We want a bench sander for home workshops and small joinery shops: one machine with a sanding belt and a sanding disc. It takes the usual consumables, belts 100 mm wide and 914 mm long (give or take 3 mm) and 150 mm hook-and-loop discs. People sand long faces on the belt lying flat, and ends and curves with it standing up or anywhere between. The disc needs a table of at least 200 x 130 mm that tilts from level to 45 degrees, plus a guide for mitres to 45 degrees both ways. Nothing should get pinched: keep the gaps at the disc and at the belt's work stop to 3 mm.

It runs from a 230 V household socket with at least 350 W at the motor shaft. Speed must be adjustable while running, with the belt going from 340 m/min or slower to at least 400. Users push with up to 100 N. Most will stand it loose on a flat bench, some will bolt it down with M6. One person has to carry it, so 20 kg at most, and with the belt flat it must fit in 550 wide x 450 deep x 350 high. A 35 mm vacuum hose must fit. Changing either abrasive should need no more than a screwdriver. Expect fine dust and rooms up to 40 C. It must be earthed, stay off after a power cut and meet EN 61000-3-2.

We'll build 20,000 a year at a middle price. We have presses, machining, welding, paint and assembly here, and the usual suppliers nearby: foundries, forges, moulders, extruders, spring makers, electronics houses and catalogue parts.

## Design

**What the sanding asks of the machine**

1. **Loads.** I take 400 W at 2,980 rpm, which is 400 / 312 rad/s = 1.3 N m. The hand adds 100 N. It acts at the table's front edge, 148 mm from the tilt axis (14.8 N m), or at the end of the belt arm, 363 mm from its pivot (36 N m).

**One motor for two abrasives**

2. **Motor.** One induction motor has a shaft out of both ends. The front end carries the disc directly; the rear end drives the belt. Two motors would add mass and cost. A universal motor runs far too fast to carry the disc directly. Stepped pulleys can't be changed while running. So I use a three-phase motor on a small inverter, from about 2,000 to 2,980 rpm.

3. **Belt speed.** The drums are 60 mm. Driven 1:1, the belt would still run at 2,000 x pi x 0.06 = 377 m/min at the slow end, which is too fast. Toothed pulleys of 17 and 21 teeth give 305 to 455 m/min. The toothed belt pulls 1.3 / 0.0135 m = 96 N.

**An arm that swings without slackening its drive**

4. **Pivot.** The arm turns about the drive drum's own shaft. With a pivot 50 mm away, a 90 degree swing would move the drum by 71 mm and the toothed belt could not follow. The rear bearing's housing is therefore also a 40 mm trunnion, held in a split collar on the drive shroud.

5. **Holding the angle.** 36 N m at 20 mm radius needs 1.8 kN of friction. At a coefficient of 0.15 that is 12 kN of squeeze, 6 kN on each half of the collar. One M8 bolt of class 8.8 can supply it: it gives about 16 kN, which leaves room for the arm's own weight. A rest stops the arm when flat. A pin marks upright, but a push on the belt turns the arm away from it, so there too only the collar holds.

6. **Bed.** A 2.5 mm steel channel is both platen and frame. Its two bearing holes are bored in one set-up after bending, so the bearings line up. The front bearing locates the shaft; the rear one floats.

7. **Tension.** The idler sits in a fork that slides under the bed. A lever and link compress a spring, which pushes the fork out with an estimated 137 N. Full power needs 400 W / 7.6 m/s = 53 N of belt pull, so the strands carry 95 and 42 N, and the drum needs a friction coefficient of 0.26. Opening the lever draws the idler back 8 mm; the other way it has 5 mm for stretch.

8. **Tracking.** A thumb wheel moves the front end of the idler's axle by up to 1.5 mm each way. The idler is crowned by 0.4 mm on the radius to centre the belt.

**A table that keeps its gap at every tilt**

9. **Tilt axis.** The table turns about its own inner top edge, on curved slots in its end brackets. A hinge 20 mm lower would open the gap by 14 mm at 45 degrees. Here it is 1.5 mm level and 0.9 mm at 45 degrees, because the edge is 0.8 mm thick. Slots at the table's screws adjust it by 1 mm each way.

10. **Clamping.** The studs run 24 mm from the axis, so 14.8 N m needs 617 N of friction between them. A knob clamps the right side. The left has a longer handle, set out on a sleeve.

11. **Mitre gauge.** It slides in the table's slot and swings 63 degrees each way.

**Dust on one side, mains on the other**

12. **Housing.** Cast iron with 4 mm walls. Aluminium would take over 60% off the shell's mass (2.7 against 7.2 g/cm3), but this machine stands loose and needs weight low down. A cast partition separates the motor's air from the circuit board.

13. **Heat.** The power module sits on a finned sink that stands out through the bottom plate, so no vent opens into the board's room.

14. **Dust path.** Vanes behind the disc drive dust through a side window into the same hood that catches the belt's dust. One port takes the hose.

15. **Mains.** A no-volt release switch keeps the machine off after a power cut. An 8 mH line choke tames the harmonics, at the cost of 0.5 kg.

**Making 20,000 a year**

- Housing: sand cast; only the motor's seat and bore and the shroud's pads are milled. It needs draft and an open underside.
- Guard, shroud, backing disc, bearing support and cup: die cast aluminium, with stock left where bores and seats are machined.
- Table, drums and heat sink: extruded aluminium, sawn and machined. The table's screw ports come with the section.
- Bed, fork, lever, brackets, stop, tray and plates: pressed sheet, one thickness per piece. The lever, left bracket and work stop are S355.
- Pulleys: sintered steel, with teeth and flatted bore pressed in. Guide spacers: sintered bronze.
- Drive shaft and idler axle: turned C45, ground where bearings sit.
- Drive and side covers, hood, panel, speed knob and gauge head: moulded ABS, flame-retardant for the panel. Clamp knobs, handle and tracking wheel: glass-filled nylon moulded over standard bolts.
- Bought: motor, power module, choke, switch, 6001 sealed bearings, belts, abrasives and screws. The springs are coiled to our drawing.

**Putting the arm on the base**

1. Fit the cord gland, mains sleeve and choke in the housing, then the motor, with the shroud behind it.
2. Fit the guard, backing disc, abrasive, lower cover and arm rest.
3. Build the arm aside: drum, shaft, bearings, fork with idler, link and spring, lever, side cover, bearing support.
4. Slide the trunnion into the collar; fit its snap ring and clamp bolt.
5. Fit the pulleys and toothed belt. Slide the shroud on its slots to tension it, lock it, and fit the cover.
6. Fit the panel, then the bottom plate with sink and board, then the feet.
7. Fit the sanding belt, tray, hood and work stop, and check the stop's gap. Then fit the table and mitre gauge.
8. Test earth, insulation, speed and tracking.

**Where it holds and where it tips**

- Consumables: met. The backing disc is 150 mm across and the drums are 104 mm wide; 3 mm of belt length moves the idler only 1.5 mm.
- Belt flat to upright: met, 0 to 90 degrees. Holding 100 N upright and between the stops: to be tested.
- Table size: met, 230 x 148 mm. Mitres: met, 63 degrees each way.
- Table tilt: **missed on a flat bench.** The brackets allow 45 degrees, but the front edge meets the bench at 32. Beyond that the machine must stand at the bench's edge, as the table ends up 23 mm below the feet. Raising the whole machine would cure it, but adds iron and makes it tip sooner. It therefore needs a steel base frame that lifts it 30 mm, so that the table clears the bench by 7 mm.
- Gaps: met as set, 0.9 to 1.5 mm at the disc and 1.4 mm at the stop. Slots 3 mm long could open the stop's gap to about 4 mm, so its screws sit in round 6.4 mm holes. Their play of 0.25 mm at each screw lifts the stop's edge by 0.6 mm at most. With 0.6 mm for the parts' tolerances and 0.4 mm for the thinnest belt, that makes 3.0 mm. A coarse belt 1.5 mm thick still clears the stop by 0.3 mm. The stop hangs from one end and its bends vary, so each one is screwed on pushed up as far as its holes allow, and a 2.6 mm gauge must not pass between it and the P80 belt anywhere. A 0.8 mm gauge must pass everywhere, which leaves the coarse belt its 0.3 mm: half a degree at the bend lowers the free end by 1 mm.
- Motor: met by its 400 W rating; output on the inverter to be tested.
- Speed: met by ratio, 305 to 455 m/min; belt grip at full load to be tested.
- 100 N push: strength and table clamps to be tested. **Standing loose: missed.** I estimate it tips at 75 N on top of the upright belt, and at 100 N on the table's front edge, with no margin. Heavy work needs the two M6 bolts; fitting the left one from above means taking the hood off. The base frame must let these bolts reach the bench. Its feet must reach further out in front, to the right and behind (the lift raises the push on the disc too), clear of the tilted table, until it stands loose at 100 N with a margin; how far is to be worked out. Loose, it may also slide: a level push of 100 N against 168 N of weight takes a friction coefficient of 0.6. The frame's feet therefore need rubber soles, and their grip on a dusty bench must be tested.
- Mass: 17.15 kg as drawn; the base frame may add 2.85 kg at most, to be weighed.
- Size: 470 x 380 x 306 mm as drawn, with belt flat and table level. The base frame makes it 336 mm high and must stay within 550 x 450 mm; whether its feet reach far enough within that is to be worked out.
- Hose: met for a 35 mm bore, pushed onto a port that tapers from 34.9 to 35.6 mm.
- Abrasive changes: met with a screwdriver, but not fast. The belt needs the tray off (two screws). The disc needs both table clamps out, the table lifted off and the lower cover unscrewed.
- Earthing and no restart: met by design, tested on each machine.
- EN 61000-3-2: to be tested; I estimate 2.0 A of third harmonic against 2.3 A allowed. The fifth, with 1.14 A allowed, is still to be worked out; if either is over, the choke must grow.
- Fine dust: to be tested. The bearings are sealed and the board's room has no vents, but the bottom plate leaves gaps of 1.5 mm along the front and rear walls, about 1.2 mm beside the right foot and 0.5 mm at the sink's ends. These need a seal, which isn't in the model yet. The slides and threads are open.
- 40 C room: to be tested. The fins have only 3 mm of air beneath them; the base frame makes it 33 mm, if it stays open there.
- Price: not costed. The plain painted platen and the lack of an adjustable stop at square are savings.

**Still to be drawn**

The model that follows doesn't have these yet, and they hold up the release:

- the base frame with its feet
- the seal for the gaps at the bottom plate and the sink's ends

design.py (build123d, millimetres) builds the pieces and their assembly, and ends with product, the parts list, where each made piece names the folder of its shop programs. Its other words: bodies: what moves as one, the first standing still; joins: how the copies of a body hold; joints: a tree, each at 0 in the pose drawn; holds_by: the pair that keeps a setting, or hand, or load; lifts_off: kept on by its weight, or free to be pulled out; stops: copies that meet at the end of a range; loops: pins that close a linkage; couples: gears, screws, belts and cables; followers: pushed along until they touch; springs: their two ends; cables: drawn only; order: each copy with the way it comes from, and how far; show: about six seconds of the product at work; comes_out: pulls right out; along: threaded on before the wire is fixed; edge: stands at a table's edge; in_place: wound, tied or threaded where it sits; carries: the load of its use; yearly: how many are made in a year; spec: the ratings, loads, sizes and flows of such a product; turn: leaves its place by turning. Part 1 of 3:

FILE: design.py
"""Benchtop belt and disc sander with variable speed, 230 V 400 W."""

from math import asin, atan2, cos, degrees, hypot, pi, radians, sin, tan

from build123d import *


# Housing; x = 0 is the motor's axis and y = 0 the front face
housing_mid, body_half, flange_half, rear_y = 66.5, 152.5, 175, 131.5
base_z, flange_top, housing_top, housing_draft = 3, 24, 174, 1  # at the front; it widens toward the rear
iron_wall, seat_y, seat_d, boss_depth, plate_z, lug_height, floor_t, plate_t = 4, 124, 94, 9, 13, 11, 1, 1.2
shroud_y, pad_d, partition_x, partition_t, grommet_spot, grommet_d = 133, 104, 65, 4, (18, plate_z + 7), 10
foot_x, foot_pitch, bolt_down_d = 162, 33, 7
foot_spots = [(housing_mid + side * foot_x, rear_y / 2) for side in (-1, 1)]
foot_holes = [(x, y + side * foot_pitch) for x, y in foot_spots for side in (-1, 1)]
plate_holes = [(housing_mid + side * 140, y) for side in (-1, 1) for y in (13, rear_y - 13)]
partition_holes = [(partition_x - 6, y) for y in (40, 110)]  # these screws hold the bottom plate beside the inverter
vent_d, vent_r, vent_angles = 5.5, 59, (30, 60, 180, 210, 240, 270, 300, 330)  # air inlets behind the motor
gland_spot, earth_spot = (190, 52), (172, 78)
clip_holes, clip_z, clip_reach, clip_t, core_sleeve = [(208, y) for y in (50, 90)], 85, 10, 1.2, (5, 6.4)  # the mains cores run along the right wall
core_x, core_z, core_legs, core_ends, core_bend = clip_holes[0][0] - clip_reach, clip_z - clip_t - core_sleeve[1] / 2, (114, 29), 62, 12
choke_spot, choke_base, choke_core, choke_coil = (156, 122), (80, 40, 1.5), (60, 20, 50), (40, 38, 30)  # EI 60 line choke on the rear wall
choke_holes = [(x, y) for x in (-35, 35) for y in (-15, 15)]

# Motor (IEC 71 B14 face) and HTD 5M drive: 17 and 21 teeth on a 400 belt
motor_z, drum_x, drum_z = 106, -86, 232
motor_d, motor_length, motor_pcd, spigot_d, shaft_d, shoulder_d = 120, 116, 85, 70, 12, 14
motor_teeth, drum_teeth, tooth_pitch, pulley_y, pulley_width, pulley_flange, shaft_flat = 17, 21, 5, 157, 17, 2, 5
centres, drive_angle = hypot(drum_x, drum_z - motor_z), degrees(atan2(drum_z - motor_z, drum_x))
shroud_r, shroud_floor, shroud_height, collar_r, collar_bore, trunnion_d = 26, 4, 20, 28, 40, 39.94
ear_half, nut_seat, clamp_x, clamp_hole, stop_pin_r, stop_pin_d, stop_boss = 18, 12, centres + 30, 9.6, 36, 8, 10
motor_holes = [(motor_pcd / 2, 0), (0, motor_pcd / 2), (-motor_pcd / 2, 0), (0, -motor_pcd / 2)]
shroud_hole, drive_cover_holes, drive_cover_height = (78, -35), [(60, 0), (96, 0)], 33
bearing_d, bearing_width, inner_ring_d, bearing_seat = 28, 8, 17.1, 27.98  # 6001 in an N7 seat
sliding_seat, sliding_depth = 28.01, bearing_width + 2  # H7: the rear bearing floats, and the front one locates the drum
pilot_hole, pilot_d, cup_pilot, circlip_groove = 34, 33.9, 3.5, (29.4, 1.3)  # spigots that centre both bearings in the bed; DIN 472 28

# Disc and guard
disc_d, disc_face, hook_pad_t, abrasive_t = 150, 41, 1.5, 1.5
disc_rim, disc_hub, disc_hub_d, key_width, keyway_top = 7, 22, 24, 4, 7.8
guard_r, guard_depth, guard_plate, guard_draft, pad_x, left_pad_x = 85, 38, 3, 0.8, 86, -100
sole_x, sole_reach = 78, 32  # the front feet
chamber_low, chamber_high, chamber_depth = 12 - motor_z, 84 - motor_z, 45.5
guard_holes = [(x, y) for x in (-50, 50) for y in (-50, 50)]
disc_cover_holes, cover_boss_depth = [(x, -49) for x in (-75, 75)], 15
dust_window, dust_window_r, dust_window_x = (chamber_low + 4.5, 5, -57, 31), 7, -78  # corner to corner in the left wall
rotor_ends = (disc_rim + 0.5 - disc_face, pulley_y + pulley_width + 1.5)

# Table; it tilts about its inner edge
pivot_y, pivot_z, table_tilt = -45.5, 95.5, 26
tilt_from, tilt_to = -1, 45  # a degree past level, so that it can be squared
table_length, table_depth, table_height, table_wall = 230, 148, 20, 2.5
table_land, undercut, table_shift = 0.8, 34, 1  # the inner edge, and how far its screws let it slide each way
slot_y, slot_width, slot_depth, bracket_t = -68, 18.4, 6.3, 2
table_ports = [(-142, -9.5), (-92.5, -7.5), (-18.5, -7.5)]
arc_r, arc_width = 24, 6.2
right_stud, right_pin, left_stud, left_pin = -58, -33, -15, -45  # degrees about the table's edge
exit_tilt, exit_angle = 13, -45  # at this tilt the table lifts off its pins
index_angle, scale_r, tick_width, tick_depth = -36, 38.5, 1, 0.3
under_holes, under_rib, under_pilot = [(left_pad_x - 14, y) for y in (-55, -115)], 6.5, 3.6
sleeve_bore, sleeve_d, sleeve_length, knob_neck, knob_waist, handle_neck, handle_hub, handle_bolt = 8, 12, 28, 2, 10, 6, 18, 50

# Mitre gauge
gauge_x, gauge_turn, gauge_r, gauge_floor, gauge_knob_r = 7, 63, 66, 7, 43
fence_face, fence_height = 7, 41
bar_from, bar_to, bar_width, bar_t, pointer_r = -52, 98, 18, 6, 85

# Control panel
panel_x, panel_z, panel_width, panel_height, panel_depth, shell_wall = 156, 90, 111, 152, 12, 2.5
field_half, field_low, field_high, field_depth = 28.5, -60, 50, 1
panel_holes = [(-41, 65), (41, 65), (0, -69)]
window_y, window_size, dial_y, switch_y, switch_cutout, button_x = 35, (48, 18), 1, -42, (50, 26), 11
display_size, display_holes, display_plug, display_z = (72, 34), [(-31, 0), (31, 0)], (0, -12.7), 0.2
board_spot, board_size, board_t, standoff = (136, 76), (126, 88), 1.6, 14
board_plugs = {"mains": (57, -21.5), "motor": (-31, 34), "dial": (5.5, -39.5), "display": (-9, -39.5), "choke": (57, 24.5), "cut-out": (-52, -9.5)}
board_holes, terminal_turns = [(x, y) for x in (-58, 58) for y in (-39, 39)], {"mains": 90, "motor": 180, "choke": 90}

# Power module (SDIP-25L) and its heat sink, from the board's middle
module_spot, module_size, module_pin, driver_hole = (-31, 10.5), (44.4, 22, 5.4), (-20.85, -12.6), 7  # pin 1 from its middle
module_rows = [(0, 1.1, (0, 2.35, 5.95, 8.3, 10.65, 14.25, 16.6, 20.2, 22.55, 24.9, 28.5, 30.85, 34.45, 36.8, 39.15, 41.5)),  # y, hole and x from pin 1
               (25.23, 1.5, (0.25, 4.95, 9.65, 14.35, 20.85, 27.35, 32.05, 36.75, 41.45))]
module_holes = [(module_spot[0] + side * 21.3, module_spot[1]) for side in (-1, 1)]
sink_ends, sink_width, sink_base, fins, fin_pitch, fin_t, fin_height = (-64, 46), 72, 4, 9, 7, 1.6, 10
sink_holes = [(x, y) for x in (-45, 27) for y in (-33, 33)]

# Belt arm; x and z from the drive drum's axis
belt_length, belt_width, belt_t, drum_d, drum_length, drum_crown, belt_y = 914, 100, 1, 60, 104, 0.4, 61
idler_x = round((belt_length - pi * drum_d) / 2)
bed_front, bed_rear, bed_t, bed_end, bed_skirt = 2, 120, 2.5, 338, 25
cup_holes, support_holes = [(24, -12), (24, 12)], [(35, -14), (35, 14), (53, 0)]
recess_hole, cover_hole, stop_holes, tray_holes = (53, 0), (267, -16), [(73, 11), (103, 11)], [(130, -14), (250, -14)]
set_screw_z, set_flat, end_thread, end_hole = (-36, 36), 6, 12, 16
guide_spots = [(226, belt_y), (318, belt_y - 41), (318, belt_y + 41)]  # the pair keeps the idler from twisting
fork_top, fork_front, fork_rear, fork_legs = 23.5, 5, 117, (280, 336)
retreat, take_up = 8, 5  # the fork's travel to free the belt, and to follow its stretch
spacer_bore, spacer_steps = 6.2, [(16, fork_top + bed_t + 0.15 - drum_d / 2), (10, fork_top - 0.15 - drum_d / 2)]
track_x, track_y, track_tab, track_length, ear_r = 312, -10, 332, 45, 26
lever_pivot, lever_half, lever_t, lever_face, lever_length, lever_swing = (183, -10), 12.25, 1.5, 12, 119, 77
crank_r, crank_angle, crank_back, post_spot, post_d, post_length, link_seat = 40, 16, 12, (281, 29.8), 8, 25, 23.7  # open, the link pulls straight along the fork
pin_hole, pin_grip, pin_groove = 5.2, lever_t + bed_t + 0.3, (4, 0.75)  # clevis pins of 5, with DIN 6799 4
cover_half, cover_height, recess_half = 27.5, 26, 14.5
stop_x, stop_top, stop_t, stop_front, stop_rear = 55, 74, 3, 7, 160
tray_z, tray_t, rest_spot, rest_t = -36, 1.2, (133, 5), 2
rest_holes = [(9, 11.5), (37, 11.5)]
hood_holes, hood_mid = [(-belt_y, 80), (-belt_y, 130)], -belt_y
arch_half, arch_rise = 15, 5  # in the hood's floor, over the M6 bolt that holds the left flange to the bench
lever_ribs, rib_size = [(-46, z) for z in (-4.5, 4.5)], (70, 2, 0.8)
extruded_d, drive_hub, idler_hub = 61.2, (27, 12), (36, 24)  # rim, and outside and bore of the hubs, as extruded
shaft_ends, shaft_shoulders = (bed_front - bearing_width + 0.5, pulley_y + pulley_width + 3.5), (bed_front, bed_rear - bed_t + 1)
journal_end, eased_d = shaft_shoulders[1] + bearing_width, shaft_d - 0.03  # the rear bearing slides along to its seat
pulley_spacer = (13, 16, pulley_y - journal_end)
shaft_flats = [*[(set_flat, belt_y + z - 5, belt_y + z + 5) for z in set_screw_z], (shaft_flat, pulley_y - 0.5, shaft_ends[1] + 1)]  # height, from, to
axle_ends, axle_grooves, axle_flat, axle_shoulder = (track_y - 2.5, fork_rear + 4), (fork_front - 1.45, fork_rear + 0.2), 5.25, fork_front + bed_t + 0.2
trunnion_steps = [y - bed_rear for y in (shroud_y, shroud_y + shroud_height + 0.3, pulley_y)]  # shoulder, groove and end
trunnion_groove, axle_groove = (38.5, 1.6), (10, 1.25)  # snap ring SW 40 and DIN 6799 10: root and width
stop_ear = 180 - drive_angle + 90 + degrees(asin(stop_pin_d / 2 / stop_pin_r))  # meets the stop pin when the arm stands upright

# Standard parts: head diameter and height; washers: bore, outside, thickness; nuts: flats, height
PAN = {3: (5.6, 2.4), 4: (8, 3.1), 5: (9.5, 3.7), 2.9: (5.5, 2.4), 3.5: (6.6, 2.9), 4.2: (8, 3.5)}
SOCKET, HEX = {6: (10, 6), 8: (13, 8)}, {5: (8, 3.5), 6: (10, 4)}
WASHER = {4: (4.3, 9, 0.8), 6: (6.4, 12, 1.6), 8: (8.4, 16, 1.6)}
WIDE_WASHER, SHIM, RIVET = {5: (5.3, 15, 1.2), 6: (6.4, 18, 1.6)}, (12.1, 16, 1.2), {6: (10.5, 3.6)}
LOCK, WAVE = {3: (3.2, 6, 0.4), 4: (4.3, 8, 0.5), 5: (5.3, 10, 0.6)}, (4.3, 9, 0.5)  # serrated washers for short screws; wave washers follow the creep of plastics
CLINCH = {4: (5.4, 7.9, 2), 5: (6.4, 8.7, 2), 6: (8.7, 11, 4)}  # clinch nuts: shank, body, height

CUT, KEEP = Mode.SUBTRACT, Mode.INTERSECT
FRONT, REAR, RIGHT, LEFT, DOWN = Rot(90, 0, 0), Rot(-90, 0, 0), Rot(0, 90, 0), Rot(0, -90, 0), Rot(180, 0, 0)


def polar(r, angle, at=(0, 0)):
    return at[0] + r * cos(radians(angle)), at[1] + r * sin(radians(angle))


def both_sides(points):
    """A half outline and its mirror image in the x axis."""
    return [*points, *((p[0], -p[1], *p[2:]) for p in reversed(points))]


def outline(*points, mode=Mode.ADD):
    """A polygon in the sketch; a third number rounds that corner."""
    face = Face(Wire.make_polygon([p[:2] for p in points]))
    if face.normal_at().Z < 0:
        face = Face(Wire.make_polygon([p[:2] for p in reversed(points)]))
    for x, y, r in (p for p in points if len(p) > 2):
        face = face.fillet_2d(r, [face.vertices().sort_by_distance((x, y, 0))[0]])
    add(face, mode=mode)


def patch(x0, y0, x1, y1, r=0, mode=Mode.ADD):
    """A rectangle in the sketch, from corner to corner."""
    outline(*[p + (r,) * bool(r) for p in ((x0, y0), (x1, y0), (x1, y1), (x0, y1))], mode=mode)


def circles(d, spots, mode=CUT):
    with Locations(*spots):
        Circle(d / 2, mode=mode)


def rise(z0, z1, draft=0, mode=Mode.ADD, r=0):
    """Extrudes the last sketch from z0 to z1, narrowing by the draft; r rounds the edges at z1."""
    solid = extrude(amount=abs(z1 - z0), taper=draft, mode=Mode.PRIVATE)
    if r:
        solid = solid.fillet(r, solid.edges().group_by(Axis.Z)[-1])
    add(Pos(0, 0, z0) * (solid if z1 > z0 else solid.mirror(Plane.XY)), mode=mode)


def posts(d, z0, z1, spots=((0, 0),), draft=0, mode=Mode.ADD, plane=Plane.XY):
    """Round bosses or holes, d across at z0 and narrowing by the draft toward z1."""
    height = abs(z1 - z0)
    post = Solid.make_cone(d / 2, d / 2 - height * tan(radians(draft)), height) if draft else Solid.make_cylinder(d / 2, height)
    add([plane * Pos(x, y, z0) * (post if z1 > z0 else DOWN * post) for x, y in spots], mode=mode)


def turned(*points, mode=Mode.ADD):
    """A half section of (diameter, z), revolved about z."""
    with BuildSketch(Plane.XZ) as sketch:
        outline(*[(d / 2, *rest) for d, *rest in points])
    revolve(sketch.sketch, Axis.Z, mode=mode)


def folded(plane, start, end, t, *points):
    """Sheet along a middle line in the plane, with bends of inside radius t."""
    with BuildSketch(plane.offset(start)) as sketch:
        with BuildLine():
            FilletPolyline(*points, radius=1.5 * t)
        trace(line_width=t)
    extrude(sketch.sketch, end - start, dir=plane.z_dir)


ARM = Pos(drum_x, 0, drum_z)
GUARD = Pos(0, 0, motor_z) * FRONT
SHROUD = Pos(0, shroud_y, motor_z) * REAR * Rot(0, 0, -drive_angle)
PANEL = Pos(panel_x, 0, panel_z) * FRONT
HOOD = Pos(housing_mid - body_half, 0, flange_top) * Rot(0, 0, housing_draft) * Location(Plane((0, 0, 0), (0, -1, 0), (-1, 0, 0)))
REST = Pos(0, 0, housing_top) * Rot(housing_draft, 0, 0) * Pos(rest_spot)
TABLE = Pos(0, pivot_y, pivot_z) * Rot(table_tilt, 0, 0)
GAUGE = TABLE * Pos(gauge_x, slot_y)
crank_pin = polar(crank_r, crank_angle, lever_pivot)
link_reach = hypot(post_spot[0] - crank_pin[0], post_spot[1] - crank_pin[1])
link_angle = degrees(atan2(post_spot[1] - crank_pin[1], post_spot[0] - crank_pin[0]))
open_pin = polar(crank_r, crank_angle + lever_swing, lever_pivot)
open_reach = hypot(post_spot[0] - retreat - open_pin[0], post_spot[1] - open_pin[1])
link_stop = open_reach + post_d / 2 + RIVET[6][0] / 2
link_z = lever_half - lever_t - 0.2 - bed_t / 2
LINK = ARM * Pos(*crank_pin, link_z) * Rot(0, 0, link_angle)
spring_length = round(link_reach - post_d / 2 - link_seat, 2)
tension_spring, tracking_spring = (2.3, 20, spring_length), (1, 8, track_tab - track_x - 3)  # wire, outside, fitted length
rear_holes = [((SHROUD * Pos(p)).position.X, (SHROUD * Pos(p)).position.Z) for p in (*motor_holes, shroud_hole)]
choke_bosses = [(choke_spot[0] + x, choke_spot[1] + y) for x, y in choke_holes]
vents = [polar(vent_r, angle, (0, motor_z)) for angle in vent_angles]
front_holes = {5: [(x, motor_z + y) for x, y in guard_holes], 3: [(panel_x + x, panel_z + y) for x, y in panel_holes]}


def on_arc(angle, r=arc_r):
    """Where a table stud, pin or tick lies on the guard's side."""
    y, z = polar(r, angle, (pivot_y, pivot_z))
    return z - motor_z, -y


ticks = [[on_arc(index_angle + tilt, r) for r in (scale_r, scale_r + (3 if tilt % 15 else 5))] for tilt in range(0, tilt_to + 1, 5)]
RIGHT_PAD, LEFT_PAD = Pos(pad_x, pivot_y, pivot_z), Pos(left_pad_x, pivot_y, pivot_z)
MOTOR = Pos(0, 0, motor_z) * REAR * Rot(0, 0, -drive_angle)
DISC = MOTOR * Pos(0, 0, -disc_face) * DOWN
DRUM = ARM * REAR
IDLER = ARM * Pos(idler_x, 0, 0) * REAR
LEVER = ARM * Pos(lever_pivot)
TRACK = ARM * Pos(track_x, track_y, 0) * LEFT
BOARD = Pos(*board_spot, plate_z - floor_t + standoff)
SINK = Pos(*board_spot, plate_z)
MODULE = SINK * Pos(*module_spot, sink_base)
GROMMET = Pos(partition_x, *grommet_spot) * RIGHT
DIAL = PANEL * Pos(0, dial_y, panel_depth - shell_wall)
SWITCH = PANEL * Pos(0, switch_y, panel_depth)
COLLAR = SHROUD * Pos(clamp_x, 0, shroud_height / 2)
KNOB = RIGHT_PAD * Pos(bracket_t, *polar(arc_r, right_stud)) * RIGHT
SLEEVE = LEFT_PAD * Pos(-bracket_t, *polar(arc_r, left_stud)) * LEFT
HANDLE = SLEEVE * Pos(0, 0, sleeve_length + WASHER[6][2]) * Rot(0, 0, -90)
GAUGE_KNOB = GAUGE * Pos(gauge_knob_r, 0, gauge_floor)
EARTH = Pos(earth_spot[0], rear_y - iron_wall, earth_spot[1]) * FRONT
CHOKE = Pos(choke_spot[0], seat_y, choke_spot[1]) * FRONT
PLUG = Pos(250, 400, 18) * REAR


def housing_body(inset=0):
    """The outside of the housing, or with an inset the room in it; both run on below the rim."""
    grow = (rear_y - inset) * tan(radians(housing_draft)) - inset
    foot, side, step, top = (size + grow for size in (flange_half, body_half, flange_top, housing_top))
    half = [(foot, -25), (foot, step, 5.5), (side, step, 3 + inset), (side, top, 13 - inset)]
    with BuildPart() as body:
        with BuildSketch(Plane.XZ.offset(inset - rear_y)):
            outline(*[(housing_mid + x, *rest) for x, *rest in half], *[(housing_mid - x, *rest) for x, *rest in reversed(half)])
        extrude(amount=rear_y - 2 * inset, taper=housing_draft)
        fillet([e for f in body.faces().filter_by(Axis.Y) for e in f.edges() if e.center().Z > -10], 2.5)
    return body.part


def shroud_pads(stock=0):
    for d, spot in ((pad_d, (0, motor_z)), (18, rear_holes[4])):
        posts(d, -rear_y, -shroud_y - stock, [spot], 3, plane=Plane.XZ)


def housing_room(stock=0):
    """The room with its openings; the motor's seat is cast with stock."""
    inside = housing_body(iron_wall)
    with BuildPart() as room:
        add(inside)
        posts(seat_d, stock - seat_y, -rear_y, [(0, motor_z)], mode=CUT, plane=Plane.XZ)  # motor seat and shroud boss
        fillet(room.edges().filter_by(GeomType.CIRCLE).filter_by(lambda e: e.radius == seat_d / 2).sort_by(Axis.Y)[-1], 2.5)
        posts(18, -seat_y, -rear_y, rear_holes[4:], mode=CUT, plane=Plane.XZ)
        posts(12, -seat_y, -rear_y, choke_bosses, mode=CUT, plane=Plane.XZ)
        posts(14, 0, -boss_depth, [spot for spots in front_holes.values() for spot in spots], mode=CUT, plane=Plane.XZ)  # screw bosses
        with BuildSketch(Plane.XY.offset(plate_z)):  # lugs for the bottom plate
            with Locations(*[(x, y + (-8 if y < seat_y / 2 else 8)) for x, y in plate_holes]):
                SlotCenterToCenter(16, 12, rotation=90)
        extrude(amount=lug_height, mode=CUT)
        with BuildSketch(Plane.XY.offset(flange_top - iron_wall)):  # level seats for the feet
            with Locations(*foot_spots):
                SlotOverall(rear_y - 16, 11, rotation=90)
        extrude(amount=iron_wall, mode=CUT)
        with BuildSketch(Plane.YZ.offset(partition_x)):  # the partition keeps the motor's air off the board
            patch(0, plate_z, rear_y, housing_top + 3)
            with Locations((grommet_spot[0], plate_z)):
                SlotCenterToCenter(2 * (grommet_spot[1] - plate_z), grommet_d, rotation=90, mode=CUT)
        extrude(amount=partition_t, mode=CUT)
        fillet(room.edges().filter_by_position(Axis.X, partition_x - 0.1, partition_x + partition_t + 0.1).filter_by(lambda e: e.center().Z > motor_z / 2), 2)
        for spots, z in ((partition_holes, plate_z), (clip_holes, clip_z)):  # lugs on the partition and on the right wall
            with BuildSketch():
                for x, y in spots:
                    outline((x + 9.5, y - 6), (x + 9.5, y + 6), (x - 6, y + 6, 5), (x - 6, y - 6, 5))
            rise(z, z + lug_height, mode=CUT)
        with BuildSketch(Plane.XZ):  # openings for the motor and the controls
            circles(motor_d + 6, [(0, motor_z)], Mode.ADD)
            patch(-40, 25, 40, motor_z, 10)
            patch(panel_x - 49, panel_z - 60, panel_x + 49, panel_z + 56, 6)
        extrude(amount=-10)
        posts(spigot_d - 4, 5 - seat_y, -shroud_y - stock, [(0, motor_z)], plane=Plane.XZ)
    return room.part


def make_housing():
    body, room = housing_body(), housing_room()
    with BuildPart() as housing:
        add(body)
        shroud_pads()
        add(room, mode=CUT)
        split(bisect_by=Plane.XY.offset(base_z))
        for d, spots in front_holes.items():
            posts(d, 0, -boss_depth, spots, mode=CUT, plane=Plane.XZ)
        for d, spots in ((spigot_d, [(0, motor_z)]), (6.6, rear_holes[:4]), (6, rear_holes[4:]), (vent_d, vents), (16, [gland_spot]), (4, [earth_spot, *choke_bosses])):
            posts(d, -seat_y, -shroud_y, spots, mode=CUT, plane=Plane.XZ)
        posts(4, 1, -iron_wall - 1, rest_holes, mode=CUT, plane=Plane(REST))
        posts(4, base_z, flange_top + 3, foot_holes + plate_holes + partition_holes, mode=CUT)
        posts(4, clip_z, clip_z + lug_height, clip_holes, mode=CUT)
        posts(bolt_down_d, base_z, flange_top + 3, foot_spots, mode=CUT)
        posts(4, 1, -iron_wall - 1, hood_holes, mode=CUT, plane=Plane(HOOD))
    return housing.part

def make_bottom_plate():
    fins_half = (fins - 1) * fin_pitch / 2 + 1.4
    with BuildPart() as plate:
        with BuildSketch():
            with Locations((housing_mid, rear_y / 2)):
                RectangleRounded(2 * foot_x - 15, rear_y - 2 * iron_wall - 3, 4)
            circles(4.5, plate_holes + partition_holes)
            with Locations((0, rear_y / 2)), GridLocations(11, 0, 9, 1):  # air inlets under the motor
                SlotOverall(56, 6, rotation=90, mode=CUT)
            with Locations(board_spot):
                circles(4.2, board_holes)
                circles(3.4, sink_holes)
                patch(sink_ends[0] - 0.5, -fins_half, sink_ends[1] + 0.5, fins_half, 0.6, CUT)  # the heat sink's fins stand out through it
        extrude(amount=floor_t)
    return plate.part


def sink_section():
    with BuildSketch() as section:
        patch(-sink_width / 2, 0, sink_width / 2, sink_base, 0.5)
        with GridLocations(fin_pitch, 0, fins, 1):
            outline((-fin_t / 2, 0), (-0.6, -fin_height, 0.5), (0.6, -fin_height, 0.5), (fin_t / 2, 0))
        fillet(vertices().filter_by(lambda v: abs(v.Y) < 0.01 and abs(v.X) < sink_width / 2 - 1), 0.5)
    return section.sketch

def make_heat_sink():
    section, (start, end) = sink_section(), sink_ends
    with BuildPart() as sink:
        extrude(Plane.YZ.offset(start) * section, end - start, dir=(1, 0, 0))
        posts(3, 0, sink_base, sink_holes + module_holes, mode=CUT)
    return sink.part


def make_foot():
    height = flange_top - iron_wall
    with BuildPart() as foot:
        with BuildSketch():
            SlotOverall(122, 14, rotation=90)
        extrude(amount=height, taper=3.5)
        posts(9.2, 0, height - 3, [(0, k * foot_pitch / 3) for k in range(-5, 6)], 1.5, CUT)
        posts(4.5, 0, height, [(0, -foot_pitch), (0, foot_pitch)], mode=CUT)
        posts(bolt_down_d, 0, height, mode=CUT)
    return foot.part


def make_guard(machined=True):
    bottom, inside = base_z - motor_z, guard_r - 3.5
    with BuildPart() as guard:
        with BuildSketch():
            Circle(guard_r)
            patch(-guard_r, bottom, guard_r, 0)
        rise(0, chamber_depth, guard_draft)
        with BuildSketch():
            Circle(inside - 0.5)
            outline((0.5 - inside, 0), (0.5 - inside, chamber_low + 3, 4), (inside - 0.5, chamber_low + 3, 4), (inside - 0.5, 0))
            leg = [(sole_x - 5.5, bottom - 9), (sole_x - 5.5, bottom + 3, 1.2), (inside - 0.5, bottom + 3, 2), (inside - 0.5, chamber_low, 2)]  # soles for the front feet
            outline(*leg, *[(-x, *rest) for x, *rest in reversed(leg)])
        rise(chamber_depth, guard_plate, 1.3, CUT, r=1.5)
        with BuildSketch():  # only the dust chamber stands proud of the disc
            patch(-100, chamber_high, 100, 100)
            patch(-100, bottom - 9, 100, chamber_low + 0.2)
        rise(chamber_depth, guard_depth, 4, CUT)
        with BuildSketch():  # pads for the table's brackets
            patch(inside - 4, -38, pad_x + 1.2, -10, 2)
            patch(left_pad_x - 1.2, -38, -inside - 0.5, -1, 2)
        rise(0, guard_depth, 1)
        with BuildSketch():  # the left one is cored
            patch(left_pad_x + 7.5, -35, -inside - 2, -4, 1.5)
        rise(0, guard_depth - 3, 1.5, CUT)
        with BuildSketch():  # bosses for the cover
            with Locations(*disc_cover_holes):
                RectangleRounded(16, 13, 3)
        rise(guard_plate, chamber_depth, 1.3)
        posts(3.1, chamber_depth, chamber_depth - 9, disc_cover_holes, 1.5, CUT)
        posts(7.5, 0, chamber_depth - cover_boss_depth, disc_cover_holes, 2, CUT)
        posts(44, guard_plate, 0, draft=4, mode=CUT)
        posts(6, guard_plate, 0, guard_holes, 4, CUT)
        if machined:
            for side, x, angles in ((1, pad_x, (right_stud, right_pin)), (-1, left_pad_x, (left_stud, left_pin))):
                split(bisect_by=Plane((x, 0, 0), z_dir=(side, 0, 0)), keep=Keep.BOTTOM)
                posts(6, x, x - side * 11, [on_arc(angle) for angle in angles], mode=CUT, plane=Plane.YZ)
            posts(4, chamber_depth, chamber_depth - cover_boss_depth, disc_cover_holes, mode=CUT)
            with BuildSketch(Plane.YZ.offset(dust_window_x)):
                patch(*dust_window, dust_window_r)
            extrude(amount=-10, mode=CUT)
            with BuildSketch(Plane.YZ.offset(left_pad_x)):  # the table's scale, a tick each 5 degrees
                for start, end in ticks:
                    SlotCenterPoint((Vector(start) + Vector(end)) / 2, end, tick_width)
            extrude(amount=tick_depth, mode=CUT)
    return guard.part


def make_disc_cover():
    with BuildPart() as cover:
        with BuildSketch():
            patch(2 - guard_r, chamber_low, guard_r - 2, chamber_high, 2)
            circles(4.5, disc_cover_holes)
        extrude(amount=plate_t)
    return cover.part


def make_backing_disc(machined=True):
    """Its face lies at z = 0, the hub below."""
    stock = 0 if machined else 0.6
    with BuildPart() as disc:
        rim, bore, end = disc_d + 2 * stock, shaft_d - 2 * stock, -disc_hub - stock
        hub = [(disc_hub_d + 1, 8 - disc_hub), (disc_hub_d, 8 - disc_hub), (disc_hub_d, end)] if machined else [(disc_hub_d + 1, 8 - disc_hub), (disc_hub_d + 0.6, end)]
        turned((bore, -disc_rim), (16, -disc_rim), (17, stock), (rim - stock / 2, stock), (rim, -disc_rim), (disc_d - 6, -disc_rim), (disc_d - 7, -4, 1), (26, -4, 2), *hub, (bore - 1.6 * stock, end))
        with BuildSketch():  # fan vanes
            with PolarLocations(48, 8):
                RectangleRounded(44, 3, 1.2)
        rise(-3, -14, 2)
        if machined:
            with BuildSketch():  # DIN 6885 keyway
                patch(0, -key_width / 2, keyway_top, key_width / 2)
            rise(0, -disc_hub, mode=CUT)
    return disc.part


def table_section():
    wall, slot, under = table_wall, slot_width / 2, table_wall - table_height
    (front, _), (middle, _), (inner, inner_z) = table_ports
    with BuildSketch() as section:
        outline((0, 0), (slot_y + slot, 0), (slot_y + slot, -slot_depth), (slot_y - slot, -slot_depth), (slot_y - slot, 0), (-table_depth, 0, 2),
                (-table_depth, -table_height, 2), (-undercut, -table_height, 1), (0, -table_land))
        patch(wall - table_depth, under, middle - wall / 2, -wall, 1, CUT)  # hollows
        outline((middle + wall / 2, under, 1), (-undercut - 0.7, under, 1), (inner - 3.6, -10.4, 1), (inner - 3.6, -wall, 1), (slot_y + slot + wall, -wall, 1), (slot_y + slot + wall, -slot_depth - wall, 1),
                (slot_y - slot - wall, -slot_depth - wall, 1), (slot_y - slot - wall, -wall, 1), (middle + wall / 2, -wall, 1), mode=CUT)
        for _, y in under_holes:  # ribs for the left bracket's screws
            patch(y - 4, -table_height + 1, y + 4, under_rib - table_height, 1)
        for y, z in table_ports[:2]:  # screw ports, open to one side
            outline((y - 3.6, -1), (y - 3.6, z - 3.6, 3), (y + 3.6, z - 3.6, 3), (y + 3.6, -1))
            patch(y, z - 0.7, y + 4, z + 0.7, mode=CUT)
        patch(inner - 4, inner_z - 0.7, inner, inner_z + 0.7, mode=CUT)
        circles(2.9, table_ports)
    return section.sketch


def make_table():
    section = table_section()
    with BuildPart() as table:
        extrude(Plane.YZ.offset(pad_x) * section, -table_length, dir=(1, 0, 0))
        posts(under_pilot, -table_height, under_rib - table_height, under_holes, mode=CUT)
    return table.part


def table_end(*lower_edge):
    """The outline of an end plate, with the slot's notch."""
    notch = [(slot_y + side * (slot_width / 2 + table_shift), z, 0.8) for side, z in ((1, 0), (1, -slot_depth - 0.5), (-1, -slot_depth - 0.5), (-1, 0))]
    outline(*notch, (-table_depth, 0, 1), (-table_depth, -table_height, 1), *lower_edge)


def arc_slot(stud, pin):
    """The slot in which a stud and a pin run; its ends are the table's stops. With the stud out, the pin can leave by a gap."""
    SlotArc(Edge.make_circle(arc_r, start_angle=min(stud, pin) - tilt_to, end_angle=max(stud, pin) - tilt_from), arc_width, mode=CUT)
    with Locations(Pos(polar(arc_r, pin - exit_tilt)) * Rot(0, 0, exit_angle - exit_tilt)):
        patch(0, -arc_width / 2 - 0.1, arc_r, arc_width / 2 + 0.1, mode=CUT)


def make_right_bracket():
    with BuildPart() as bracket:
        with BuildSketch(Plane.YZ):
            table_end((-98, -table_height, 1), (-96, -31, 2), (-8, -41, 25), (26, -28, 20), (35, -8, 5), (0, 0))
            arc_slot(right_stud, right_pin)
            with Locations(*table_ports):  # the slots set the gap to the disc
                SlotCenterToCenter(2 * table_shift, 3.8, mode=CUT)
        extrude(amount=bracket_t)
    return bracket.part


def make_end_plate():
    with BuildPart() as plate:
        with BuildSketch(Plane.YZ):
            table_end((1.5 - table_height, -table_height, 1), (-1.5, -3, 1), (-1.5, 0, 1))
            circles(4, table_ports)
        extrude(amount=-plate_t)
    return plate.part


def make_left_bracket():
    top, t = -table_height, bracket_t
    index = [(*polar(scale_r + r, index_angle + angle), 1) for r, angle in ((-2.5, 6), (1, 0), (-2.5, -6))]  # it reads the guard's scale
    with BuildPart() as bracket:
        folded(Plane.XZ, 45, 125, t, (-24, top - t / 2), (-t / 2, top - t / 2), (-t / 2, -35))  # flange
        with BuildSketch(Plane.YZ):  # at full tilt the horn stays behind the disc's face
            outline((-90, -35), (-90, top - 2 * t), (-undercut - 5, top - 2 * t, 1.5), (1.5, -1.2, 2), (18, 11.5, 6), (35, 3, 8), *index,
                    (15, -36, 20), (-10, -36.5, 20), (-46, -42, 20))  # deepest where the table's load bends it
            arc_slot(left_stud, left_pin)
        extrude(amount=-t)
        with BuildSketch():
            with Locations(*[(x - left_pad_x, y) for x, y in under_holes]):
                SlotCenterToCenter(2 * table_shift, 4.6, rotation=90)
        rise(top, top - t, mode=CUT)
    return bracket.part


def make_knob():
    """Moulded over an M6 hexagon bolt."""
    bolt = make_hex_bolt(6, 16)
    with BuildPart() as knob:
        turned((0, 0), (15, 0), (19.5, knob_waist), (18, 26, 1), (0, 26))
        with BuildSketch():
            with PolarLocations(10.5, 6):
                RectangleRounded(7, 3.6, 1.2)
        ribs = extrude(amount=15, taper=2, mode=Mode.PRIVATE)
        add(Pos(0, 0, knob_waist) * (ribs & Solid.make_cone(17, 9, 15)))
        with BuildSketch():
            Circle(6.8)
            Rectangle(2.2, 14, mode=CUT)
        rise(26, 10, 1, CUT)
        add(Pos(0, 0, knob_neck) * bolt, mode=CUT)
    return knob.part


def make_handle():
    """Moulded over a long M6 hexagon bolt."""
    bolt = make_hex_bolt(6, handle_bolt)
    with BuildPart() as handle:
        with BuildSketch():
            SlotArc(Edge.make_circle(45, start_angle=20, end_angle=90).moved(Pos(0, -45)), 18)
        rise(handle_hub, 30, 2, r=4)
        with BuildSketch():  # cored
            SlotArc(Edge.make_circle(45, start_angle=20, end_angle=90).moved(Pos(0, -45)), 13)
        rise(handle_hub, 27, 3, CUT)
        posts(16.6, 27, 0, draft=1.5)
        posts(11.5, 30, 13, draft=2, mode=CUT)
        add(Pos(0, 0, handle_neck) * bolt, mode=CUT)
    return handle.part


def make_gauge_head():
    def body(inset):
        r, top = gauge_r - inset, gauge_floor - inset
        with BuildPart() as part:
            turned((0, 0), (2 * r, 0), (2 * r - 0.4, top - 3), (2 * r - 20, top), (0, top))
            split(bisect_by=Plane.YZ)
            with BuildSketch(Plane.XZ):
                outline((inset - fence_face, 0), (6 - inset, 0), (2.5 - inset, fence_height - inset), (inset - fence_face + 0.4, fence_height - inset))
            fence = extrude(amount=80, both=True, mode=Mode.PRIVATE)
            with BuildSketch(Plane.YZ):
                ends = [(r + 1, 0), (r + 0.6, 14 - inset / 2), (40 - inset / 2, fence_height - inset)]
                outline(*ends, *[(-y, z) for y, z in reversed(ends)])
            add(fence & extrude(amount=20, both=True, mode=Mode.PRIVATE))
            posts(13, *((fence_height, 0) if inset else (0, fence_height)), draft=0.7, mode=CUT if inset else Mode.ADD)  # pivot boss
        return part.part

    outside, room = body(0), body(shell_wall)
    arc = Edge.make_circle(gauge_knob_r, start_angle=-gauge_turn, end_angle=gauge_turn)
    with BuildPart() as head:
        add(outside)
        add(room, mode=CUT)
        with BuildSketch():
            SlotArc(arc, arc_width + 2 * shell_wall)
        rise(gauge_floor - 1, 0, 1)
        with BuildSketch():
            SlotArc(arc, arc_width + 0.14)
        rise(gauge_floor, 0, 0.6, CUT)
        posts(9, fence_height, 11, draft=1, mode=CUT)
        posts(6.4, 11, 0, draft=0.55, mode=CUT)
        with PolarLocations(gauge_r - 5, 25, -60, 120, endpoint=True), Locations(Pos(0, 0, gauge_floor - 0.9) * Rot(0, 17, 0)):  # a tick each 5 degrees
            Box(16, 1, 2, mode=CUT)
    return head.part


def make_gauge_bar():
    with BuildPart() as bar:
        with BuildSketch():
            patch(bar_from, -bar_width / 2, bar_to, bar_width / 2)
            circles(6, [(0, 0), (gauge_knob_r, 0)])
            circles(4, [(pointer_r, 0)])
        extrude(amount=-bar_t)
    return bar.part


def make_pointer():
    with BuildPart() as pointer:
        folded(Plane.XZ, -6, 6, 1, (6, 0.5), (-9, 0.5), (-9, gauge_floor + 0.5), (-24, gauge_floor + 0.5))
        with BuildSketch():
            outline(*both_sides([(6, 5.5, 2), (-14, 5.5, 2), (-24, 0.8, 0.5)]))
            circles(4.5, [(0, 0)])
        extrude(amount=10, mode=KEEP)
    return pointer.part


def make_panel():
    def body(inset):
        x, y, depth = panel_width / 2 - inset, panel_height / 2 - inset, panel_depth - inset
        waist = [(x - 0.5, y - 0.5, 7 - inset), (x - 0.5, 49 + inset, 1), (x - 11, 49 + inset, 2), (x - 11, -36 - inset, 2), (x - 0.5, -46 - inset, 2), (x - 0.5, 0.5 - y, 5 - inset)]
        with BuildPart() as part:
            with BuildSketch():
                RectangleRounded(2 * x + 2, 2 * y + 2, 7 - inset)
            rise(0, 5 - inset, 3)
            with BuildSketch():
                outline(*waist, *[(-p[0], *p[1:]) for p in reversed(waist)])
            rise(0, depth + field_depth, 3)
            with BuildSketch():  # the controls lie in a sunk field
                patch(-field_half - inset, field_low - inset, field_half + inset, field_high + inset, 1.5 + inset)
            rise(depth + field_depth, depth, 5, CUT)
        return part.part

    outside, room, inner, face = body(0), body(shell_wall), panel_depth - shell_wall, panel_depth + field_depth
    with BuildPart() as panel:
        add(outside)
        add(room, mode=CUT)
        with BuildSketch():  # sunk side bands, parted by slanting ribs
            for side in (-1, 1):
                for top in (44, 27, 8, -12):
                    drop = 0 if top == 44 else 4
                    outline((side * 31, top), (side * 46, top - drop), (side * 46, top - 19 - (top < 0) * 6), (side * 31, top - 15 - (top < 0) * 6))
        rise(face, face - 1.3, 10, CUT)
        posts(11, face - 1, inner - 4, panel_holes, 1)
        posts(8, inner - 4, 0, panel_holes, 1)
        posts(7, face, panel_depth - 4, panel_holes, 1, CUT)
        posts(3.4, panel_depth, 0, panel_holes, mode=CUT)
        with BuildSketch():
            with Locations((0, window_y)):
                RectangleRounded(*window_size, 1)
            with Locations((0, switch_y)):
                Rectangle(*switch_cutout)
            circles(10.2, [(0, dial_y)], Mode.ADD)
        rise(panel_depth, inner, mode=CUT)
        display_posts = [(x, window_y + y) for x, y in display_holes]
        posts(6.5, inner + field_depth, display_z, display_posts, 1)
        posts(2.3, display_z, inner, display_posts, mode=CUT)
    return panel.part


def make_flat(size, t, holes=(), r=1):
    """The display's window, or a bare circuit board."""
    with BuildPart() as flat:
        with BuildSketch():
            RectangleRounded(*size, r)
            if holes:
                circles(3.2, holes)
        extrude(amount=t)
    return flat.part


def make_window():
    """Glued behind the panel's opening."""
    return make_flat([side + 6 for side in window_size], 1)


def make_display_board():
    return make_flat(display_size, board_t, display_holes)


def make_speed_board():
    flat = make_flat(board_size, board_t, board_holes)
    with BuildPart() as board:
        add(flat)
        posts(driver_hole, 0, board_t, module_holes, mode=CUT)  # ways in to the module's screws
        for y, hole, places in module_rows:
            posts(hole, 0, board_t, [(x, y) for x in places], mode=CUT, plane=Plane(Vector(module_spot) + Vector(module_pin)))
    return board.part


def flatted(d, flat, mode=Mode.ADD):
    """A circle with a flat on its +x side."""
    with BuildSketch() as section:
        Circle(d / 2)
        patch(flat, -d, d, d, mode=CUT)
    add(section.sketch, mode=mode)


def make_speed_knob():
    with BuildPart() as knob:
        turned((0, 0), (32, 0), (31.5, 5), (26, 8), (23, 20, 1.5), (16, 20), (15, 19), (0, 19))
        with BuildSketch():  # four lobes
            with PolarLocations(14, 4, 45):
                RectangleRounded(12, 4.5, 1.2)
        add(extrude(amount=18, taper=3, mode=Mode.PRIVATE) & Solid.make_cone(19, 12.5, 18))
        with BuildSketch():  # the bar that points
            RectangleRounded(20, 4, 1, rotation=-45)
        rise(18, 22.5, 3)
        turned((0, 0), (28, 0), (27.6, 4), (22, 7), (19, 17), (0, 17), mode=CUT)
        posts(10, 17, 9, draft=1)  # hub
        with BuildSketch():
            flatted(6.08, 1.54)
        rise(9, 17, 0.52, CUT)
        with BuildSketch():  # slit, so that a spring ring closes the hub on the shaft
            Rectangle(1.2, 12)
        rise(9, 15, 1, CUT)
    return knob.part


def clamp_core():
    """The clamp bolt's hole, and the pocket that keeps its nut from turning."""
    spot = (clamp_x, shroud_height / 2)
    with BuildPart() as core:
        with BuildSketch(Plane.XZ.offset(-nut_seat - 12)) as mouth:
            with Locations(spot):
                RegularPolygon(6.8, 6, major_radius=False)
        extrude(amount=12, taper=1)
        extrude(mouth.sketch, -60)
        posts(clamp_hole, -nut_seat, ear_half + 5, [spot], 1, plane=Plane.XZ)
    return core.part


def make_shroud(machined=True):
    """Origin on the motor's axis, the drum's axis on +x; the far end is the arm's clamp collar."""
    collar, stock, core = [(centres, 0)], 0 if machined else 0.7, clamp_core()
    with BuildPart() as shroud:
        with BuildSketch():
            Circle(52)
            with Locations((shroud_hole[0], shroud_hole[1] / 2)):
                SlotCenterToCenter(-shroud_hole[1], 18, rotation=90)
        rise(0, shroud_floor, 3)
        with BuildSketch():
            with Locations((centres / 2, 0)):
                SlotCenterToCenter(centres, 2 * shroud_r)
        rise(0, shroud_height, 1.2)
        with BuildSketch():
            circles(2 * collar_r, collar, Mode.ADD)
            patch(centres, -ear_half - 0.7, clamp_x + 11, ear_half + 0.7, 2)
        rise(0, shroud_height, 1.2)
        with BuildSketch():
            with Locations((centres / 2, 0)):
                SlotCenterToCenter(centres, 2 * shroud_r - 6.5)
            circles(2 * shroud_r - 2, collar)
            fillet(vertices().filter_by(lambda v: v.X > centres / 2), 2)
        rise(shroud_height, shroud_floor, 2.2, CUT, r=1)
        posts(9, shroud_floor, shroud_height, drive_cover_holes, 2)
        posts(3.8, shroud_height, shroud_height - 9, drive_cover_holes, 1.5, CUT)
        posts(collar_bore - 1.4 * stock, shroud_height, 0, collar, 0 if machined else 1.5, CUT)
        with BuildSketch():
            patch(centres, -2.6, clamp_x + 20, 2.6)
        rise(shroud_height, 0, 1.5, CUT)
        for face, floor in ((0, 6), (shroud_height, shroud_height - 6)):  # the root of the washer's ear is cored
            posts(4, face, floor, [(clamp_x - 7.5, -11.5)], 3, CUT)
        posts(20, shroud_floor, 0, draft=4, mode=CUT)
        with BuildSketch():  # on these slots it slides 2 each way, to tension the drive belt
            with Locations(*motor_holes, shroud_hole):
                SlotCenterToCenter(4, 7)
        rise(shroud_floor, 0, 4, CUT)
        posts(16, shroud_floor, stop_boss, [(centres - stop_pin_r, 0)], 4)
        posts(stop_pin_d - stock, stop_boss, 0, [(centres - stop_pin_r, 0)], 0 if machined else 2, CUT)
        if machined:
            with BuildSketch():  # seat for the clamp bolt's washer
                patch(clamp_x - 11, -ear_half - 7, clamp_x + 20, -ear_half, 3)
            rise(0, shroud_height, mode=CUT)
            add(core, mode=CUT)
    return shroud.part


def make_drive_cover():
    with BuildPart() as cover:
        for inset, mode in ((0.4, Mode.ADD), (2.4, CUT)):
            with BuildSketch():
                with Locations((centres / 2, 0)):
                    SlotCenterToCenter(centres, 2 * (shroud_r - inset))
            rise(0, drive_cover_height + 0.4 - inset, 1.5, mode, r=3.4 - inset)
        posts(15, drive_cover_height - 1, 0, drive_cover_holes, 1.5)
        posts(11, drive_cover_height, 2.5, drive_cover_holes, 1.5, CUT)
        posts(4.6, 0, 2.5, drive_cover_holes, mode=CUT)
    return cover.part


def pulley_r(teeth):
    """Outside radius of an HTD 5M pulley."""
    return round(teeth * tooth_pitch / pi / 2 - 0.57, 2)


def pulley_bore():
    flatted(shaft_d + 0.04, shaft_flat + 0.05)


def pulley_teeth(teeth):
    Circle(pulley_r(teeth))
    with PolarLocations(pulley_r(teeth), teeth):
        SlotCenterToCenter(1.2, 3.1, mode=CUT)
    fillet(vertices().filter_by(lambda v: hypot(v.X, v.Y) > pulley_r(teeth) - 0.01), 0.43)


def make_pulley(teeth):
    """The flange lies from z = 0 down; the larger pulley has a hub for its spacer."""
    with BuildPart() as pulley:
        posts(2 * pulley_r(teeth) + 6, 0, -pulley_flange)
        with BuildSketch():
            pulley_teeth(teeth)
        rise(0, pulley_width)
        if teeth == drum_teeth:
            posts(inner_ring_d, pulley_width, pulley_width + pulley_flange)
        with BuildSketch():
            pulley_bore()
        rise(-pulley_flange, pulley_width + pulley_flange, mode=CUT)
    return pulley.part

def make_support(machined=True):
    """Bearing housing and trunnion; z = 0 lies on the bed's rear wall."""
    stock, (shoulder, groove, end), (root, width) = 0 if machined else 0.6, trunnion_steps, trunnion_groove
    seat = sliding_depth - bed_t  # short of the collar, which so squeezes no bearing
    with BuildPart() as support:
        with BuildSketch():
            Circle(22.5)
            outline(*both_sides([(0, 21), (41, 21, 6), (60, 5, 4)]))
        rise(-stock, 5.5, 1)
        posts(pilot_d + 2.2 * stock, -stock, -bed_t - stock, draft=0 if machined else 2)
        with BuildSketch():  # the ear that meets the stop pin
            with PolarLocations(0, 1, stop_ear):
                outline((0, 7), (stop_pin_r + 4, 7, 2), (stop_pin_r + 4, 0, 1), (0, 0))
        rise(-stock, shoulder - 1, 1)
        if machined:
            turned((0, 5.5), (43.6, 5.5), (43, shoulder), (trunnion_d, shoulder), (trunnion_d, groove), (root, groove), (root, groove + width), (trunnion_d, groove + width),
                   (trunnion_d, end - 0.5), (trunnion_d - 1, end), (0, end))
        else:
            turned((0, 5.5), (43.6, 5.5), (43, shoulder + stock), (trunnion_d + 3 * stock, shoulder + stock), (trunnion_d + stock, end), (0, end))
        turned((0, -bed_t - stock), (sliding_seat - 1.5 * stock, -bed_t - stock), (sliding_seat - 3 * stock, seat - stock), (25.5, seat - stock), (25.8, seat + 1.5), (29, seat + 3), (31, end), (0, end), mode=CUT)
        posts(7, 5.5, -stock, [(x, -z) for x, z in support_holes], 3, CUT)
    return support.part


def make_cup(machined=True):
    stock = 0 if machined else 0.5
    with BuildPart() as cup:
        with BuildSketch():
            Circle(17.5)
            outline(*both_sides([(0, 17), (29, 17, 5)]))
        rise(-stock, 3, 3)
        posts(34.6, 3, bearing_width + 2, draft=3)
        posts(pilot_d + 2.2 * stock, -stock, -cup_pilot - stock, draft=0 if machined else 2)
        posts(bearing_seat - 1.2 * stock, -cup_pilot - stock, bearing_width - stock, draft=0 if machined else 2.5, mode=CUT)
        posts(23, 0, bearing_width + 2, draft=3, mode=CUT)
        posts(4.9, 3, -stock, cup_holes, 3, CUT)
        if machined:
            posts(circlip_groove[0], 0, -circlip_groove[1], mode=CUT)
    return cup.part

def make_bed(machined=True):
    """The holes for both bearings' spigots are bored in line after bending."""
    t, top, (px, py) = bed_t, drum_d / 2, lever_pivot
    front, rear, tab_z = bed_front + t / 2, bed_rear - t / 2, lever_half + 0.2 + t / 2
    with BuildPart() as bed:
        folded(Plane.YZ, -25, bed_end, t, (front, -bed_skirt), (front, top - t / 2), (rear, top - t / 2), (rear, -bed_skirt))
        with BuildSketch(Plane.XZ):
            outline((bed_end, -bed_skirt, 3), (bed_end, top + 1), (14, top + 1), (14, 22, 1.5), (-22, 22, 21), (-22, -22, 21), (14, -22), (30, -bed_skirt))
            circles(pilot_hole if machined else pilot_hole - 1, [(0, 0)])
        extrude(amount=-bed_rear, mode=KEEP)
        with BuildSketch(Plane.XZ):  # front wall: window for the lever's crank, notch for the tracking wheel
            patch(px - crank_back, -8, px + 79, 19, 1.5)
            patch(track_x - 18, -40, bed_end + 9, 11, 3)
            circles(CLINCH[4][0], [*cup_holes, recess_hole], Mode.ADD)
            circles(3.9, [cover_hole], Mode.ADD)
        extrude(amount=-10, mode=CUT)
        with BuildSketch(Plane.XZ.offset(-bed_rear)):  # rear wall: holes for clinch nuts, and a way in for a screwdriver
            circles(CLINCH[6][0], support_holes + stop_holes, Mode.ADD)
            circles(CLINCH[5][0], tray_holes, Mode.ADD)
            circles(8, [cover_hole], Mode.ADD)
        extrude(amount=10, mode=CUT)
        folded(Plane.YZ, px - 9, px + 27, t, (front, 20), (front, tab_z), (py - 7.5, tab_z))  # the lever's pivot tab
        posts(pin_hole, 0, top - 10, [lever_pivot], mode=CUT)
        posts(6, top, top - t, guide_spots, mode=CUT)
    return bed.part


def drum_section(hub, bore):
    with BuildSketch() as section:
        Circle(extruded_d / 2)
        with BuildSketch(mode=CUT):
            Circle(drum_d / 2 - 3.5)
            Circle(hub / 2, mode=CUT)
            with PolarLocations(drum_d / 4, 3, 60):
                Rectangle(drum_d / 2, 4, mode=CUT)
            fillet(vertices().filter_by(lambda v: abs(v.Y) > 0.1), 1.5)
        Circle(bore / 2, mode=CUT)
    return section.sketch


def make_drive_drum():
    section = drum_section(*drive_hub)
    with BuildPart() as drum:
        extrude(section, drum_length / 2, both=True)
        turned((shoulder_d, -drum_length), (drum_d, -drum_length), (drum_d, drum_length), (shoulder_d, drum_length), mode=KEEP)
        posts(6, 0, drive_hub[0] / 2 + 1, [(0, z) for z in set_screw_z], mode=CUT, plane=Plane.YZ)
        posts(7, drive_hub[0] / 2 + 1, drum_d, [(0, z) for z in set_screw_z], mode=CUT, plane=Plane.YZ)
    return drum.part


def make_idler_drum():
    section, half = drum_section(*idler_hub), drum_length / 2
    with BuildPart() as drum:
        extrude(section, half, both=True)
        with BuildSketch(Plane.XZ):  # the crown centres the belt
            with BuildLine():
                crown = ThreePointArc((drum_d / 2 - drum_crown, -half), (drum_d / 2, 0), (drum_d / 2 - drum_crown, half))
                Polyline(crown @ 1, (0, half), (0, -half), crown @ 0)
            make_face()
        revolve(axis=Axis.Z, mode=KEEP)
        for side in (-1, 1):
            posts(bearing_seat, side * half, side * (half - bearing_width), mode=CUT)
    return drum.part


def make_drive_shaft():
    (start, end), (first, second), middle = shaft_ends, shaft_shoulders, shoulder_d - 0.02
    with BuildPart() as shaft:
        turned((0, start + end_hole), (4.2, start + end_hole - 0.8), (4.2, start + end_thread), (5, start + end_thread), (5, start), (shaft_d - 1, start), (shaft_d, start + 0.5), (shaft_d, first), (middle, first),
               (middle, second), (shaft_d, second), (shaft_d, journal_end), (eased_d, journal_end), (eased_d, end - 0.5), (shaft_d - 1, end), (5, end), (5, end - end_thread), (4.2, end - end_thread), (4.2, end - end_hole + 0.8), (0, end - end_hole))
        with BuildSketch(Plane.XZ):
            for height, z0, z1 in shaft_flats:
                patch(height, z0, shoulder_d, z1)
        extrude(amount=9, both=True, mode=CUT)
    return shaft.part


def make_pulley_spacer():
    return make_tube(*pulley_spacer)


def make_idler_axle():
    (start, end), (root, width) = axle_ends, axle_groove
    grooves = [p for z in axle_grooves for p in ((shaft_d, z), (root, z), (root, z + width), (shaft_d, z + width))]
    with BuildPart() as axle:
        turned((0, start), (shaft_d - 1, start), (shaft_d, start + 0.5), *grooves, (shaft_d, end - 0.5), (shaft_d - 1, end), (0, end))
        with BuildSketch():  # flats run in the fork's slot
            for side in (-1, 1):
                patch(-9, side * axle_flat, 9, side * 9)
        rise(start, axle_shoulder, mode=CUT)
    return axle.part


def make_fork():
    t, top, (start, end), tail = bed_t, fork_top - bed_t / 2, fork_legs, guide_spots[0][0] - 16
    front, rear = fork_front + t / 2, fork_rear - t / 2
    with BuildPart() as fork:
        folded(Plane.YZ, start, end, t, (front, -19), (front, top), (rear, top), (rear, -19))
        for y in (fork_front, fork_rear - t):  # round ears cover the drum's ends
            with BuildSketch(Plane.XZ.offset(-y)):
                patch(track_tab - 1, -19, idler_x, fork_top - 2 * t)
                circles(2 * ear_r, [(idler_x, 0)], Mode.ADD)
            extrude(amount=-t)
        with BuildSketch(Plane.XY.offset(fork_top)):  # tail, wide where it carries the spring's post
            with Locations((0, belt_y)):
                outline(*both_sides([(start + 1, 46), (start - 10, 46, 6), (start - 30, 15, 6), (tail, 15, 6)]))
        extrude(amount=-t)
        with BuildSketch():  # the rear slot is wider: its guide only holds the fork level
            for (x, y), play in zip(guide_spots, (0.2, 0.2, 1)):
                with Locations((x + (retreat - take_up) / 2, y)):
                    SlotCenterToCenter(retreat + take_up, spacer_steps[1][0] + play)
            circles(5, [post_spot], Mode.ADD)
        rise(fork_top - t, fork_top, mode=CUT)
        with BuildSketch(Plane.XZ):  # front ear: the axle's slot, and the window from which the tracking tab is bent
            with Locations((idler_x, 0)):
                RectangleRounded(shaft_d + 3, 2 * axle_flat + 0.4, 1.5)
            patch(track_tab - 24, -10.5, track_tab + 7, 10.5, 1.5)
        extrude(amount=-10, mode=CUT)
        folded(Plane.XY, -8, 8, t, (track_tab + 8, front), (track_tab + t / 2, front), (track_tab + t / 2, track_y - 7))
        posts(5.5, track_tab, track_tab + t, [(track_y, 0)], mode=CUT, plane=Plane.YZ)
        posts(shaft_d + 0.2, -100, -fork_rear, [(idler_x, 0)], mode=CUT, plane=Plane.XZ)
    return fork.part


def make_spacer():
    """Its neck guides the fork, which hangs between its collar and a washer."""
    with BuildPart() as spacer:
        for d, z in spacer_steps:
            posts(d, 0, z)
        posts(spacer_bore, 0, z, mode=CUT)
    return spacer.part


def make_lever(ribbed=True):
    """Origin on its pivot; the upper flange runs on as the crank."""
    t, half, face, reach = lever_t, lever_half, -lever_face, bed_front - lever_pivot[1]
    pin, root, middle, tongue = polar(crank_r, crank_angle), face + 2 * t, half - t / 2, 13 - lever_length
    tip, heel = (polar(along, 90 - lever_swing, polar(crank_back, 180 - lever_swing)) for along in (47, -8))
    with BuildPart() as lever:
        folded(Plane.YZ, tongue + 2, -1, t, (root + 6, middle), (face + t / 2, middle), (face + t / 2, -middle), (root + 6, -middle))
        with BuildSketch(Plane.XZ.offset(lever_face)):  # round tongue, parted from the flanges by reliefs
            outline(*both_sides([(-lever_length, half, 12), (tongue, half, 0.8), (tongue, half - 2 * t, 1), (tongue + 3, half - 2 * t)]))
        extrude(amount=-t)
        with BuildSketch():  # crank: shut, its lug rests on the bed; open, its back meets the window's end
            outline((-80, root), (-1, root), (-1, root + 2), (7, root + 2, 5), (pin[0] + 11, pin[1] - 6, 7), (*tip, 7), (*heel, 3),
                    (-32, reach - 3, 3), (-36, reach, 1), (-44, reach, 1), (-65, root + 6, 20), (-80, root + 6))
            circles(pin_hole, [(0, 0), pin])
        rise(half - t, half)
        length, width, height = rib_size
        for lift, mode in ((0, Mode.ADD), (t, CUT)) * ribbed:  # two embossed ribs
            with BuildSketch():
                with Locations(*lever_ribs):
                    RectangleRounded(length + 2 * height, width + 2 * height, 1.7)
            add(Pos(0, face + lift, 0) * FRONT * extrude(amount=height, taper=45, mode=Mode.PRIVATE), mode=mode)
    return lever.part
